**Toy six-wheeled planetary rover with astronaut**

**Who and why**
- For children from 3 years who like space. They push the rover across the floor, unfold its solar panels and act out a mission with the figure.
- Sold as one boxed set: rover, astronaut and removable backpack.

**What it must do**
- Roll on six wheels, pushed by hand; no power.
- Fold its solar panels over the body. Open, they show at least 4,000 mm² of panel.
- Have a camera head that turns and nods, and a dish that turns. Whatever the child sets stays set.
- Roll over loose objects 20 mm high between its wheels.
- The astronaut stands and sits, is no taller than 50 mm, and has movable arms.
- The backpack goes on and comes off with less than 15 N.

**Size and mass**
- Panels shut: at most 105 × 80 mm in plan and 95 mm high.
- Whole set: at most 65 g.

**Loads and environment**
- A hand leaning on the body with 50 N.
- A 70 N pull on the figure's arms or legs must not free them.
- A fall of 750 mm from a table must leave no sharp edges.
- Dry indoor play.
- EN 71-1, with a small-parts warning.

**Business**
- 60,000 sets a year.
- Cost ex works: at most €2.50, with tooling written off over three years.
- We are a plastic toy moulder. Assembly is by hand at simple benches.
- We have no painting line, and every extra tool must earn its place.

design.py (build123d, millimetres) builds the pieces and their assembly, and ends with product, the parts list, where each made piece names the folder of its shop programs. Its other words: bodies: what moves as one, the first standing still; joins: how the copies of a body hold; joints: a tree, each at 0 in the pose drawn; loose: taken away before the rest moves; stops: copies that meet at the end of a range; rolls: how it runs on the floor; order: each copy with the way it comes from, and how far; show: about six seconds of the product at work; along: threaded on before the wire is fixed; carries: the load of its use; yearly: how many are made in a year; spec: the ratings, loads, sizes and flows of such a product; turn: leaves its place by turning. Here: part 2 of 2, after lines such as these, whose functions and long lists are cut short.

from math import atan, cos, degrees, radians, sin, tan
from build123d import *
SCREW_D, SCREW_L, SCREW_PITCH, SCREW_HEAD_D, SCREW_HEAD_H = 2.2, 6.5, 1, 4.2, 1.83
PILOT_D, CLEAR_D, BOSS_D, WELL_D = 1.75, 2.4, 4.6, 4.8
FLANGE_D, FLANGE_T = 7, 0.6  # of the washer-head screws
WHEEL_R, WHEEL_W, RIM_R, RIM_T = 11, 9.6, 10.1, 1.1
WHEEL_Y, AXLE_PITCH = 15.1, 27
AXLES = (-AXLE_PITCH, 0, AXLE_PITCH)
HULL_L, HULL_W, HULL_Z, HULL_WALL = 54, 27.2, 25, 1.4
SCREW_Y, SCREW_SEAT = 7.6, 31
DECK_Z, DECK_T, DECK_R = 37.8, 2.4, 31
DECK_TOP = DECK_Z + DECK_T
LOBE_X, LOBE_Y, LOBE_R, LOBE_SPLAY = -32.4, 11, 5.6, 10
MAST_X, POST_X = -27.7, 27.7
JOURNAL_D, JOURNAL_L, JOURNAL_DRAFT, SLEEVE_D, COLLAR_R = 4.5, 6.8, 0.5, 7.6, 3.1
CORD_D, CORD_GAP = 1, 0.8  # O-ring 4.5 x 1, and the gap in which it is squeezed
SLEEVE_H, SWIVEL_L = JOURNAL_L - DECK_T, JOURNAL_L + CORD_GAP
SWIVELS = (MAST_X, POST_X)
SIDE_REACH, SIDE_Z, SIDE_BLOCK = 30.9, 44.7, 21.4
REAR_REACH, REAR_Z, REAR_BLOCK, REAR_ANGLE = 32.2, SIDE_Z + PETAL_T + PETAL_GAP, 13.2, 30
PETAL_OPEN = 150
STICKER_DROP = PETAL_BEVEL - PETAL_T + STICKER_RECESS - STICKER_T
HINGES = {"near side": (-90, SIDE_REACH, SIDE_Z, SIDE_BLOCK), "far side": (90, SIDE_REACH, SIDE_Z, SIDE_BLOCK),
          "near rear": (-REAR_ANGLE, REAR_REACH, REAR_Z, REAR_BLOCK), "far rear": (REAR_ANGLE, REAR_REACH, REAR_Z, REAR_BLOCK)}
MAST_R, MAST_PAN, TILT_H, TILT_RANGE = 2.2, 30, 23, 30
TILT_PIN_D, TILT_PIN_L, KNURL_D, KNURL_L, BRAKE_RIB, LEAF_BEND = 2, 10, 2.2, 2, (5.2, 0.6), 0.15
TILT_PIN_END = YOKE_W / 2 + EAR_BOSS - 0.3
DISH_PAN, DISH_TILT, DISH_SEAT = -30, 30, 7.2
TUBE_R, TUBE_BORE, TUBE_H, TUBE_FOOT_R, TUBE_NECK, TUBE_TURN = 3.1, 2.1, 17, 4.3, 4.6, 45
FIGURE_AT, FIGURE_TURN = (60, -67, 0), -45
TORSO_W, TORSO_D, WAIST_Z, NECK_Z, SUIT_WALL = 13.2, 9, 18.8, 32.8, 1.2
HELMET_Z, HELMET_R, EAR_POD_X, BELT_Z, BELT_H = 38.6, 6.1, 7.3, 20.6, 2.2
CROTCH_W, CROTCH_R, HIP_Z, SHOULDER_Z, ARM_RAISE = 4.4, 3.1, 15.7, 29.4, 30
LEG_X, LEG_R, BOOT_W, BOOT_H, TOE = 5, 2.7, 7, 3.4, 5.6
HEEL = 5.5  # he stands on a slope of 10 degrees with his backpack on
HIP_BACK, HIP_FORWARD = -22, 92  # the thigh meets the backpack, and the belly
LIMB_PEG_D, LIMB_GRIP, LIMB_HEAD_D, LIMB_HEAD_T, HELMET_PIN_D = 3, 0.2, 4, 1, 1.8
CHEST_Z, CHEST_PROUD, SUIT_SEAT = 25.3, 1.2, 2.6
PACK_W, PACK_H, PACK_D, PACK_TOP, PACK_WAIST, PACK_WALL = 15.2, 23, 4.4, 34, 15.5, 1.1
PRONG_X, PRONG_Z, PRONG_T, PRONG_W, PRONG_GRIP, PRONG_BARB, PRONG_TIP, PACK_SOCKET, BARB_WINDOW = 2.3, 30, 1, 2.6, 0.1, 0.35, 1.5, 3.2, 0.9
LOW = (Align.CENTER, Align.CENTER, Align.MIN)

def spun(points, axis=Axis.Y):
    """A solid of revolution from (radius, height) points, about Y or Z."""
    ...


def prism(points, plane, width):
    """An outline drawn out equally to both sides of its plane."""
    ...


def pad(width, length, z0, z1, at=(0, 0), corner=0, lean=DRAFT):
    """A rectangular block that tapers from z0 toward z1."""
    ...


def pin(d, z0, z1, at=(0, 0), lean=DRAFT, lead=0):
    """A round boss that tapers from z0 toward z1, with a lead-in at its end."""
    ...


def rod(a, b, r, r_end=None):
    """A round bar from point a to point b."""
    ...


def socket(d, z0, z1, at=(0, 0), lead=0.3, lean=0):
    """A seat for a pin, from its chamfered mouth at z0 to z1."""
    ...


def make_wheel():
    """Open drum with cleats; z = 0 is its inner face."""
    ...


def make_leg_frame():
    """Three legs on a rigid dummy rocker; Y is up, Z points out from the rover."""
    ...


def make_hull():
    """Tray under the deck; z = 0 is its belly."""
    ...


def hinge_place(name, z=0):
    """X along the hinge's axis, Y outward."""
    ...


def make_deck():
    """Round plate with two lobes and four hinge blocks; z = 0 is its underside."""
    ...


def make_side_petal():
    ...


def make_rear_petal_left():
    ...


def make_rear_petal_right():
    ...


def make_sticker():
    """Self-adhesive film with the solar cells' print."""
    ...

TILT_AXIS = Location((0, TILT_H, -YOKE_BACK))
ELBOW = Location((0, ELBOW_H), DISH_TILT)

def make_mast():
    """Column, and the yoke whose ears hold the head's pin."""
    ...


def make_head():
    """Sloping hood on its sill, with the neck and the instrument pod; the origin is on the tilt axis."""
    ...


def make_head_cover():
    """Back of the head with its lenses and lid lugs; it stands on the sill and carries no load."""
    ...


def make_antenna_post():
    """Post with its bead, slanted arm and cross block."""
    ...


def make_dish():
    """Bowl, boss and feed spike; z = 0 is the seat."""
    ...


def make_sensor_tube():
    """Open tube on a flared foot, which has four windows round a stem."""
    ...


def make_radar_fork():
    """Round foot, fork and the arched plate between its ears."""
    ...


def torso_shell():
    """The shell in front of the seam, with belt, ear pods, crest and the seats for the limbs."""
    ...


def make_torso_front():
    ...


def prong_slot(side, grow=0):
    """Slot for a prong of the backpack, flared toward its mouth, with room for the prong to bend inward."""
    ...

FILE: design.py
def make_torso_back():
    # Screw well, helmet pin and the backpack's sockets
    face, seam = -TORSO_D / 2, SUIT_WALL - SUIT_SEAT
    with BuildPart() as back:
        add(torso_shell(), rotation=(0, 180, 0))
        add(pin(WELL_D + 2.2, face + 1, seam + 0.8, (0, CHEST_Z)))
        add(socket(BOSS_D + 0.1, seam + 0.8, seam, (0, CHEST_Z), 0.1), mode=Mode.SUBTRACT)
        add(pin(WELL_D, face, -SUIT_SEAT, (0, CHEST_Z)), mode=Mode.SUBTRACT)
        add(pin(CLEAR_D, -SUIT_SEAT, seam, (0, CHEST_Z), 0), mode=Mode.SUBTRACT)
        add(pin(2.8, 1 - HELMET_R, 0, (0, HELMET_Z)))
        add(pin(HELMET_PIN_D, 0, 2.5, (0, HELMET_Z), lead=0.3))
        add(pad(2 * PRONG_X + PRONG_T + 2, 4.6, face + 1, face + PACK_SOCKET, (0, PRONG_Z), 1))
        add([prong_slot(s) for s in (-1, 1)], mode=Mode.SUBTRACT)
    return back.part


def limb_peg(wall):
    """Mushroom peg from X = 0 inward through a wall of the torso, whose halves clamp it."""
    r, head, under = LIMB_PEG_D / 2, LIMB_HEAD_D / 2, wall + 0.1
    with BuildPart() as peg:
        with Locations(Rotation(0, 0, 90)):
            add(spun([(0, -1), (r, -1), (r, under), (head, under), (head, under + LIMB_HEAD_T - 0.2), (head - 0.2, under + LIMB_HEAD_T), (0, under + LIMB_HEAD_T)]))
    return peg.part


def make_arm():
    """Sleeve, cuff and glove; the origin is on the shoulder's axis at the torso's side."""
    shoulder, elbow, wrist = Vector(1.2, 0), Vector(5, -3.7), Vector(5.8, -5.9)
    along = (wrist - elbow).normalized()
    palm = wrist + Vector(0.1, -2.6)
    with BuildPart() as arm:
        with Locations(shoulder, elbow):
            Sphere(2.2, rotation=(90, 0, 0))
        add(rod(shoulder, elbow, 2.15))
        add(rod(elbow, wrist, 2.15))
        add(rod(wrist - along * 0.8, wrist + along * 0.4, 2.45))
        with BuildPart(mode=Mode.PRIVATE) as glove:
            with BuildSketch(Plane.XZ):
                with BuildLine():
                    Polyline((0.9, -2.1), (0, -2.1), (0, 2.1), (0.9, 2.1))
                    ThreePointArc((0.9, 2.1), (3, 0), (0.9, -2.1))
                make_face()
            revolve(axis=Axis.Z)
        with Locations(palm):
            add(glove.part)
        for root, tip, r in [((1.3, -1), (0.1, -3.5), 1.15), ((0.4, -0.4), (-1.3, -3), 1.25), ((-0.3, 0.2), (-2.3, -2), 1.2), ((-0.6, 1.1), (-3, -0.1), 1.05)]:
            add(rod(palm + Vector(root), palm + Vector(tip), r + 0.5, r - 0.2))
            with Locations(palm + Vector(tip)):
                Sphere(r - 0.1, rotation=(90, 0, 0))
        with Locations((0.1, 0)):
            Box(5, 10, 10, align=(Align.MAX, Align.CENTER, Align.CENTER), mode=Mode.SUBTRACT)
        add(limb_peg(SUIT_WALL))
    return arm.part


def make_leg_left():
    """Thigh, knee pad, ankle band and boot; the origin is under its axis."""
    r, side = LEG_R, CROTCH_W / 2 - LEG_X
    with BuildPart() as leg:
        add(spun([(0, 1), (r + 0.4, 1), (r + 0.1, 4.4), (r - 0.1, 5.6), (r + 0.4, 5.6), (r + 0.4, 7.3), (r, 7.3), (r + 0.1, 9.6), (r - 0.1, 12.2), (r + 0.05, 12.9), (r - 0.15, 13.5), (r, 14.2), (r - 0.1, HIP_Z), (0, HIP_Z)]))
        with Locations((0, HIP_Z)):
            Sphere(r, rotation=(90, 0, 0))
        add(rod((side + 0.15, HIP_Z, 0), (0, HIP_Z, 0), LIMB_PEG_D / 2 + 0.4))
        with Locations((side, HIP_Z)):
            add(limb_peg(1))
        with BuildPart(mode=Mode.PRIVATE) as boot:
            with BuildSketch(Plane.XZ):
                with Locations((0, (TOE - HEEL) / 2)):
                    SlotOverall(TOE + HEEL, BOOT_W, rotation=90)
            extrude(amount=-BOOT_H)
            fillet(boot.edges().group_by(Axis.Y)[-1], 2.3)
        add(boot.part)
        add(pad(3.2, 3.8, 1.5, r + 0.5, (0, 9.8), 1.3, 10))
        for x in (-1.5, 0, 1.5):
            add(pad(0.9, 1.6, 3, TOE - 0.1 - abs(x) * 0.25, (x, 1.9), 0.3, 2))
        # Cored from behind
        add(pad(2.4, 8.4, -HEEL, 1.2, (0, 12.4), 1, 1), mode=Mode.SUBTRACT)
        add(pad(2.8, 3.6, -HEEL, 1.2, (0, 3.1), 1, 1), mode=Mode.SUBTRACT)
    return leg.part


def make_leg_right():
    with BuildPart() as leg:
        add(make_leg_left())
        mirror(about=Plane.YZ, mode=Mode.REPLACE)
    return leg.part


def barb_window(side, end=0):
    # A slit beside each prong of the backpack lets the mould form its barb
    return pad(BARB_WINDOW, PRONG_W + 0.3, PACK_D + 1, end, (side * (PRONG_X + (PRONG_T + BARB_WINDOW) / 2 - 0.15), PRONG_Z - PACK_TOP))


def make_backpack():
    """Shell with a groove round its waist, open toward the back; z = 0 is its rim and Y = 0 its top."""
    lower = PACK_H - PACK_WAIST
    with BuildPart() as pack:
        add(pad(PACK_W, PACK_H, 0, PACK_D, (0, -PACK_H / 2), 1.6, 1.5))
        fillet(pack.edges().group_by(Axis.Z)[-1], 1.2)
        add(prism([(-PACK_WAIST, PACK_D - 0.4), (-PACK_WAIST + 0.6, PACK_D + 0.1), (-PACK_WAIST - 0.6, PACK_D + 0.1)], Plane.YZ, 20), mode=Mode.SUBTRACT)
        add(pad(PACK_W - 2 * PACK_WALL, PACK_H - 2 * PACK_WALL, 0, PACK_D - 1.5, (0, -PACK_H / 2), 0.6, 1.5), mode=Mode.SUBTRACT)
        # A spine that seats on the figure's back and on his belt
        belt = PACK_TOP - BELT_Z - BELT_H / 2 - 0.3
        with BuildPart(mode=Mode.PRIVATE) as spine:
            add(pad(PACK_WALL, PACK_H - 1.2, PACK_D - 1.4, 0, (0, -PACK_H / 2)))
            add(pad(2 * PACK_WALL, PACK_H - belt, 0, 0.3, (0, -(PACK_H + belt) / 2)), mode=Mode.SUBTRACT)
        add(spine.part)
        for width, height, y in [(5, 0.9, -3.6), (5, 0.9, -5.2), (4, 2.6, -8.2), (9.4, 2.4, -PACK_WAIST - lower / 2 - 0.6)]:
            add(pad(width, height, PACK_D, PACK_D + 0.35, (0, y), 0.3, 5))
        for s in (-1, 1):
            with BuildSketch(Plane.XY.offset(PACK_D - 1)):
                with Locations((s * 3.8, -PACK_WAIST + 0.6)):
                    Ellipse(1.5, 3)
            extrude(amount=1.8)
            with BuildSketch(Plane.XY.offset(PACK_D + 0.8)):
                with Locations((s * 3.8, -PACK_WAIST + 0.6)):
                    Ellipse(0.6, 2)
            extrude(amount=-0.6, mode=Mode.SUBTRACT)
            add(pin(1.6, PACK_D, PACK_D + 0.35, (s * 3.7, -10.3)))
            add(prism([(s * (PACK_W / 2 - 0.3), -PACK_WAIST), (s * (PACK_W / 2 + 0.1), 0.8 - PACK_WAIST), (s * (PACK_W / 2 + 0.1), -0.8 - PACK_WAIST)], Plane.XY, 4 * PACK_D), mode=Mode.SUBTRACT)
            add(barb_window(s), mode=Mode.SUBTRACT)
            # Two prongs spring apart in the torso's slots; their barbs are ramped both ways, so a hand pulls the pack off
            inner, outer, end, floor = PRONG_X - PRONG_T / 2, PRONG_X + PRONG_T / 2, -PACK_SOCKET, PACK_D - 1.4
            barb = [(outer + PRONG_BARB, end - PRONG_BARB - 0.2), (outer + PRONG_BARB, end - PRONG_BARB - 0.05), (outer, end - 0.05)]
            prong = [(inner - 0.14, floor), (inner + 0.04, end - PRONG_TIP), (outer - 0.25, end - PRONG_TIP), *barb, (outer - 0.08, floor)]
            with BuildPart(mode=Mode.PRIVATE) as blade:
                add(prism([(s * x, z) for x, z in prong], Plane.XZ.offset(PACK_TOP - PRONG_Z), 2 * PRONG_W))
                add(pad(PACK_W, PRONG_W + 0.1, floor, end - PRONG_TIP, (0, PRONG_Z - PACK_TOP)), mode=Mode.INTERSECT)
            add(blade.part)
    return pack.part


def make_screw():
    """TAPPING 2.2 x 6.5, pan head."""
    r, head = SCREW_D / 2, SCREW_HEAD_D / 2
    return spun([(0, -SCREW_L), (0.2, -SCREW_L), (r, 1.76 - SCREW_L), (r, 0), (head, 0), (head, 1.06), (1.4, SCREW_HEAD_H), (0, SCREW_HEAD_H)], Axis.Z)


def make_swivel_screw():
    """Washer-head tapping screw 2.2 x 6.5."""
    with BuildPart() as screw:
        add(make_screw())
        Cylinder(FLANGE_D / 2, FLANGE_T, align=LOW)
    return screw.part


def make_friction_ring():
    """O-ring 4.5 x 1."""
    with BuildPart() as ring:
        Torus((JOURNAL_D + CORD_D) / 2, CORD_D / 2)
    return ring.part


def make_tilt_pin():
    """Steel pin 2 x 10, knurled at its outer end, which is at z = 0."""
    r, crest = TILT_PIN_D / 2, KNURL_D / 2
    return spun([(0, 0), (crest, 0), (crest, 0.2 - KNURL_L), (r, -KNURL_L), (r, 0.3 - TILT_PIN_L), (r - 0.3, -TILT_PIN_L), (0, -TILT_PIN_L)], Axis.Z)


UPRIGHT = Rotation(90, 0, 0)
HALF_TURN = Rotation(0, 0, 180)
SIDES = (Location(), HALF_TURN)
MAST = Location((MAST_X, 0, DECK_TOP), MAST_PAN) * UPRIGHT
HEAD = MAST * TILT_AXIS
POST = Location((POST_X, 0, DECK_TOP), DISH_PAN) * UPRIGHT
DISH = POST * ELBOW * Location(Plane((DISH_SEAT, 0, 0), x_dir=(0, 0, 1), z_dir=(1, 0, 0)))
FIGURE = Location(FIGURE_AT, FIGURE_TURN) * UPRIGHT
WHEELS = [side * Location((x, -WHEEL_Y, WHEEL_R)) * UPRIGHT for side in SIDES for x in AXLES]

if __name__ == "__main__":
    wheel, leg_frame, side_petal, sticker = make_wheel(), make_leg_frame(), make_side_petal(), make_sticker()
    arm, screw, swivel_screw, ring = make_arm(), make_screw(), make_swivel_screw(), make_friction_ring()
    assembly = Compound(children=[
        Location((0, 0, HULL_Z)) * make_hull(),  # Hull-1
        Location((0, 0, DECK_Z)) * make_deck(),  # Deck-1
        *[side * UPRIGHT * leg_frame for side in SIDES],  # Leg frame
        *[place * wheel for place in WHEELS],  # Wheel
        *[Location((0, y, SCREW_SEAT), (180, 0, 0)) * screw for y in (-SCREW_Y, SCREW_Y)],  # Screw
        *[side * Location((0, 0, SIDE_Z)) * side_petal for side in SIDES],  # Side petal
        Location((0, 0, REAR_Z)) * make_rear_petal_left(),  # Rear petal left-1
        Location((0, 0, REAR_Z)) * make_rear_petal_right(),  # Rear petal right-1
        *[side * Location((0, 0, z + STICKER_DROP)) * sticker for z in (SIDE_Z, REAR_Z) for side in SIDES],  # Sticker
        MAST * make_mast(),  # Mast-1
        HEAD * make_head(),  # Head-1
        HEAD * make_head_cover(),  # Head cover-1
        HEAD * Location((TILT_PIN_END, 0, 0), (0, 90, 0)) * make_tilt_pin(),  # Tilt pin-1
        *[Location((x, 0, DECK_TOP - JOURNAL_L - CORD_GAP / 2)) * ring for x in SWIVELS],  # Friction ring
        *[Location((x, 0, DECK_TOP - SWIVEL_L), (180, 0, 0)) * swivel_screw for x in SWIVELS],  # Swivel screw
        POST * make_antenna_post(),  # Antenna post-1
        DISH * make_dish(),  # Dish-1
        Location((LOBE_X, LOBE_Y, DECK_TOP), TUBE_TURN - 90) * UPRIGHT * make_sensor_tube(),  # Sensor tube-1
        Location((LOBE_X, -LOBE_Y, DECK_TOP), -90) * UPRIGHT * make_radar_fork(),  # Radar fork-1
        FIGURE * make_torso_front(),  # Torso front-1
        FIGURE * make_torso_back(),  # Torso back-1
        FIGURE * Location((0, CHEST_Z, -SUIT_SEAT), (180, 0, 0)) * screw,  # Screw-3
        *[FIGURE * Location((s * TORSO_W / 2, SHOULDER_Z, 0), (-ARM_RAISE, 90 - 90 * s, 0)) * arm for s in (1, -1)],  # Arm
        FIGURE * Location((LEG_X, 0)) * make_leg_left(),  # Leg left-1
        FIGURE * Location((-LEG_X, 0)) * make_leg_right(),  # Leg right-1
        FIGURE * Location((0, PACK_TOP, -TORSO_D / 2), (0, 180, 0)) * make_backpack(),  # Backpack-1
    ])


def moulded(material, finish, *names):
    return {name: {"folder": name.lower().replace(" ", "_"), "material": material, "finish": finish} for name in names}


def point(place, *at):
    return list((place * Location(at or (0, 0, 0))).position)


def way(place, *along):
    return list(Vector(point(place, *along)) - place.position)


def hinge(name, on, place, axis, **more):
    return {"name": name, "type": "hinge", "on": on, "moves": name, "at": point(place), "axis": way(place, *axis), **more}


def petal_hinge(name, first=None):
    after = {**IN_LINE, f"{first} petal": PETAL_OPEN} if first else IN_LINE
    return hinge(f"{name} petal", "chassis", hinge_place(name, HINGES[name][2]), (-1, 0, 0), range=[0, PETAL_OPEN], holds_by=[PETALS[name], "Deck-1"], after=after)


UP, DOWN = [0, 0, 1], [0, 0, -1]
WHEEL_NAMES = ["near front wheel", "near middle wheel", "near rear wheel", "far rear wheel", "far middle wheel", "far front wheel"]
PETALS = {"near side": "Side petal-1", "far side": "Side petal-2", "near rear": "Rear petal left-1", "far rear": "Rear petal right-1"}
IN_LINE = {"mast pan": 90 - MAST_PAN, "dish pan": -DISH_PAN}  # with the lenses looking ahead and the dish aft, all four petals open and shut freely

product = {
    "name": "Toy six-wheeled planetary rover with astronaut",
    "yearly": 60000,
    "pieces": {
        **moulded("ABS", "#cfd0d0 plastic", "Hull", "Deck"),
        **moulded("ABS", "#24375f plastic", "Leg frame", "Wheel", "Side petal", "Rear petal left", "Rear petal right", "Mast", "Head", "Head cover", "Antenna post", "Dish", "Sensor tube", "Radar fork"),
        **moulded("ABS", "white plastic", "Torso front", "Torso back", "Arm", "Leg left", "Leg right", "Backpack"),
        "Sticker": {"folder": "sticker", "material": "PET", "finish": "#3a3a3c plastic"},
        "Screw": {"bought": "TAPPING 2.2x6.5"},
        "Swivel screw": {"bought": "washer-head tapping screw 2.2 x 6.5, flange 7", "material": "steel", "finish": "zinc steel",
                         "threads": [{"male": True, "d": SCREW_D, "pitch": -SCREW_PITCH, "from": [0, 0, 0], "to": [0, 0, -SCREW_L]}]},
        "Friction ring": {"bought": "ORING 4.5x1", "material": "rubber EPDM"},
        "Tilt pin": {"bought": "knurled pin 2 x 10", "material": "steel", "finish": "zinc steel"},
    },
    "bodies": {
        "chassis": ["Hull-1", "Deck-1"],
        **{name: [f"Wheel-{k}"] for k, name in enumerate(WHEEL_NAMES, 1)},
        **{f"{name} petal": [copy, f"Sticker-{k}"] for k, (name, copy) in enumerate(PETALS.items(), 1)},
        "mast pan": ["Mast-1", "Tilt pin-1", "Friction ring-1", "Swivel screw-1"],
        "head tilt": ["Head-1", "Head cover-1"],
        "dish pan": ["Antenna post-1", "Dish-1", "Friction ring-2", "Swivel screw-2"],
        "astronaut": ["Torso front-1", "Torso back-1", "Screw-3", "Backpack-1"], "left shoulder": ["Arm-1"], "right shoulder": ["Arm-2"], "left hip": ["Leg left-1"], "right hip": ["Leg right-1"],
    },
    "joins": [
        # Small parts are solvent-cemented, so that a child can't pull them off
        ["Sensor tube-1", "Deck-1", "glue"], ["Radar fork-1", "Deck-1", "glue"], ["Dish-1", "Antenna post-1", "glue"], ["Head cover-1", "Head-1", "glue"],
        ["Backpack-1", "Torso back-1", "snap"], ["Tilt pin-1", "Mast-1", "press"],
        *[[f"Sticker-{k}", copy, "glue"] for k, copy in enumerate(PETALS.values(), 1)],
        *[[f"Wheel-{k}", f"Leg frame-{1 if k < 4 else 2}", "snap"] for k in range(1, 7)],
        *[[copy, "Deck-1", "snap"] for copy in PETALS.values()],
    ],
    "joints": [
        *[{**hinge(name, "chassis", place, (0, 0, 1)), "axis": [0, 1, 0]} for name, place in zip(WHEEL_NAMES, WHEELS)],
        hinge("mast pan", "chassis", MAST, (0, 1, 0), holds_by=["Friction ring-1", "Deck-1"]),
        hinge("head tilt", "mast pan", HEAD, (1, 0, 0), range=[-TILT_RANGE, TILT_RANGE], holds_by=["Head-1", "Mast-1"]),
        hinge("dish pan", "chassis", POST, (0, 1, 0), holds_by=["Friction ring-2", "Deck-1"]),
        petal_hinge("near rear"), petal_hinge("far rear"), petal_hinge("near side", "near rear"), petal_hinge("far side", "far rear"),
        {"name": "astronaut", "type": "slide", "on": "chassis", "moves": "astronaut", "at": point(FIGURE), "axis": [1, 0, 0], "range": [0, 100], "loose": True},
        *[hinge(f"{side} shoulder", "astronaut", FIGURE * Location((s * TORSO_W / 2, SHOULDER_Z)), (-1, 0, 0), holds_by=[f"Arm-{k}", "Torso front-1"]) for side, s, k in (("left", 1, 1), ("right", -1, 2))],
        *[hinge(f"{side} hip", "astronaut", FIGURE * Location((s * CROTCH_W / 2, HIP_Z)), (-1, 0, 0), range=[HIP_BACK, HIP_FORWARD], lifted=True, holds_by=[f"Leg {side}-1", "Torso front-1"]) for side, s in (("left", 1), ("right", -1))],
    ],
    "stops": [
        *[{"joint": f"{name} petal", "at": PETAL_OPEN, "between": [copy, "Deck-1"]} for name, copy in PETALS.items()],
        *[{"joint": "head tilt", "at": at, "between": ["Head-1", "Mast-1"]} for at in (-TILT_RANGE, TILT_RANGE)],
        *[{"joint": f"{side} hip", "at": at, "between": [f"Leg {side}-1", copy]} for side in ("left", "right") for at, copy in ((HIP_BACK, "Backpack-1"), (HIP_FORWARD, "Torso front-1"))],
    ],
    # Every axis is moved by hand: the toy has no drive, board, cable or supply.
    "rolls": {"along": [-1, 0, 0], "wheels": [[name, f"Wheel-{k}"] for k, name in enumerate(WHEEL_NAMES, 1)]},
    "order": [
        {"put": ["Hull-1"]},
        *[step for k, y in ((1, 1), (2, -1)) for step in (
            {"group": f"legs {k}", "steps": [{"put": [f"Leg frame-{k}"]}, {"put": [f"Wheel-{3 * k - n}" for n in (2, 1, 0)], "from": [0, y, 0], "travel": 14}]},
            {"put": [f"@legs {k}"], "from": UP, "travel": 45})],
        {"group": "deck", "steps": [
            {"put": ["Deck-1"]},
            {"put": ["Sensor tube-1", "Radar fork-1"], "from": UP, "travel": 10},
            *[step for k, (name, copy) in enumerate(PETALS.items(), 1) for step in (
                {"group": name, "steps": [{"put": [copy]}, {"put": [f"Sticker-{k}"], "from": DOWN, "travel": 5}]},
                {"put": [f"@{name}"], "turn": {"at": point(hinge_place(name, HINGES[name][2])), "axis": way(hinge_place(name), -1, 0, 0), "angle": 90}, "from": UP, "travel": 20})],
            {"group": "camera", "steps": [
                {"put": ["Mast-1"]},
                {"group": "head", "steps": [{"put": ["Head-1"]}, {"put": ["Head cover-1"], "from": way(HEAD, 0, 0, -1), "travel": 6}]},
                {"put": ["@head"], "from": UP, "travel": 10},
                {"put": ["Tilt pin-1"], "from": way(HEAD, 1, 0, 0), "travel": 14}]},
            {"put": ["@camera"], "from": UP, "travel": 25},
            {"group": "antenna", "steps": [{"put": ["Antenna post-1"]}, {"put": ["Dish-1"], "from": way(DISH, 0, 0, 1), "travel": 8}]},
            {"put": ["@antenna"], "from": UP, "travel": 25},
            {"put": ["Friction ring-1", "Friction ring-2"], "from": DOWN, "travel": 10},
            {"put": ["Swivel screw-1", "Swivel screw-2"], "from": DOWN, "travel": 12}]},
        {"put": ["@deck"], "from": UP, "travel": 20},
        {"put": ["Screw-1", "Screw-2"], "from": DOWN, "travel": 20},
        {"put": ["Torso front-1"], "from": UP, "travel": 50},
        *[{"put": limbs, "from": way(FIGURE, 0, 0, -1), "travel": 15} for limbs in (["Arm-1", "Leg left-1"], ["Arm-2", "Leg right-1"])],
        {"put": ["Torso back-1"], "from": way(FIGURE, 0, 0, -1), "travel": 15},
        {"put": ["Screw-3"], "from": way(FIGURE, 0, 0, -1), "travel": 12},
        {"put": ["Backpack-1"], "from": way(FIGURE, 0, 0, -1), "travel": 10},
    ],
    "show": [
        {"move": {"roll": 40, "astronaut": 40}, "seconds": 1.2},
        {"move": {**IN_LINE, "left shoulder": 110}, "seconds": 0.8},
        {"move": {"near rear petal": PETAL_OPEN, "far rear petal": PETAL_OPEN}, "seconds": 1.2},
        {"move": {"near side petal": PETAL_OPEN, "far side petal": PETAL_OPEN}, "seconds": 1},
        {"move": {"mast pan": -120, "head tilt": 25, "dish pan": 180 - DISH_PAN, "right shoulder": 110}, "seconds": 1.2},
        {"move": {"head tilt": -20, "left shoulder": 0}, "seconds": 0.8},
    ],
    "carries": [{"on": ["Deck-1"], "newtons": 50}],  # a hand pressing down
    # The height is to the top of the camera head; the dish's rim stands 3 higher
    "spec": {"size": [None, None, 80], "grams": 56},
}
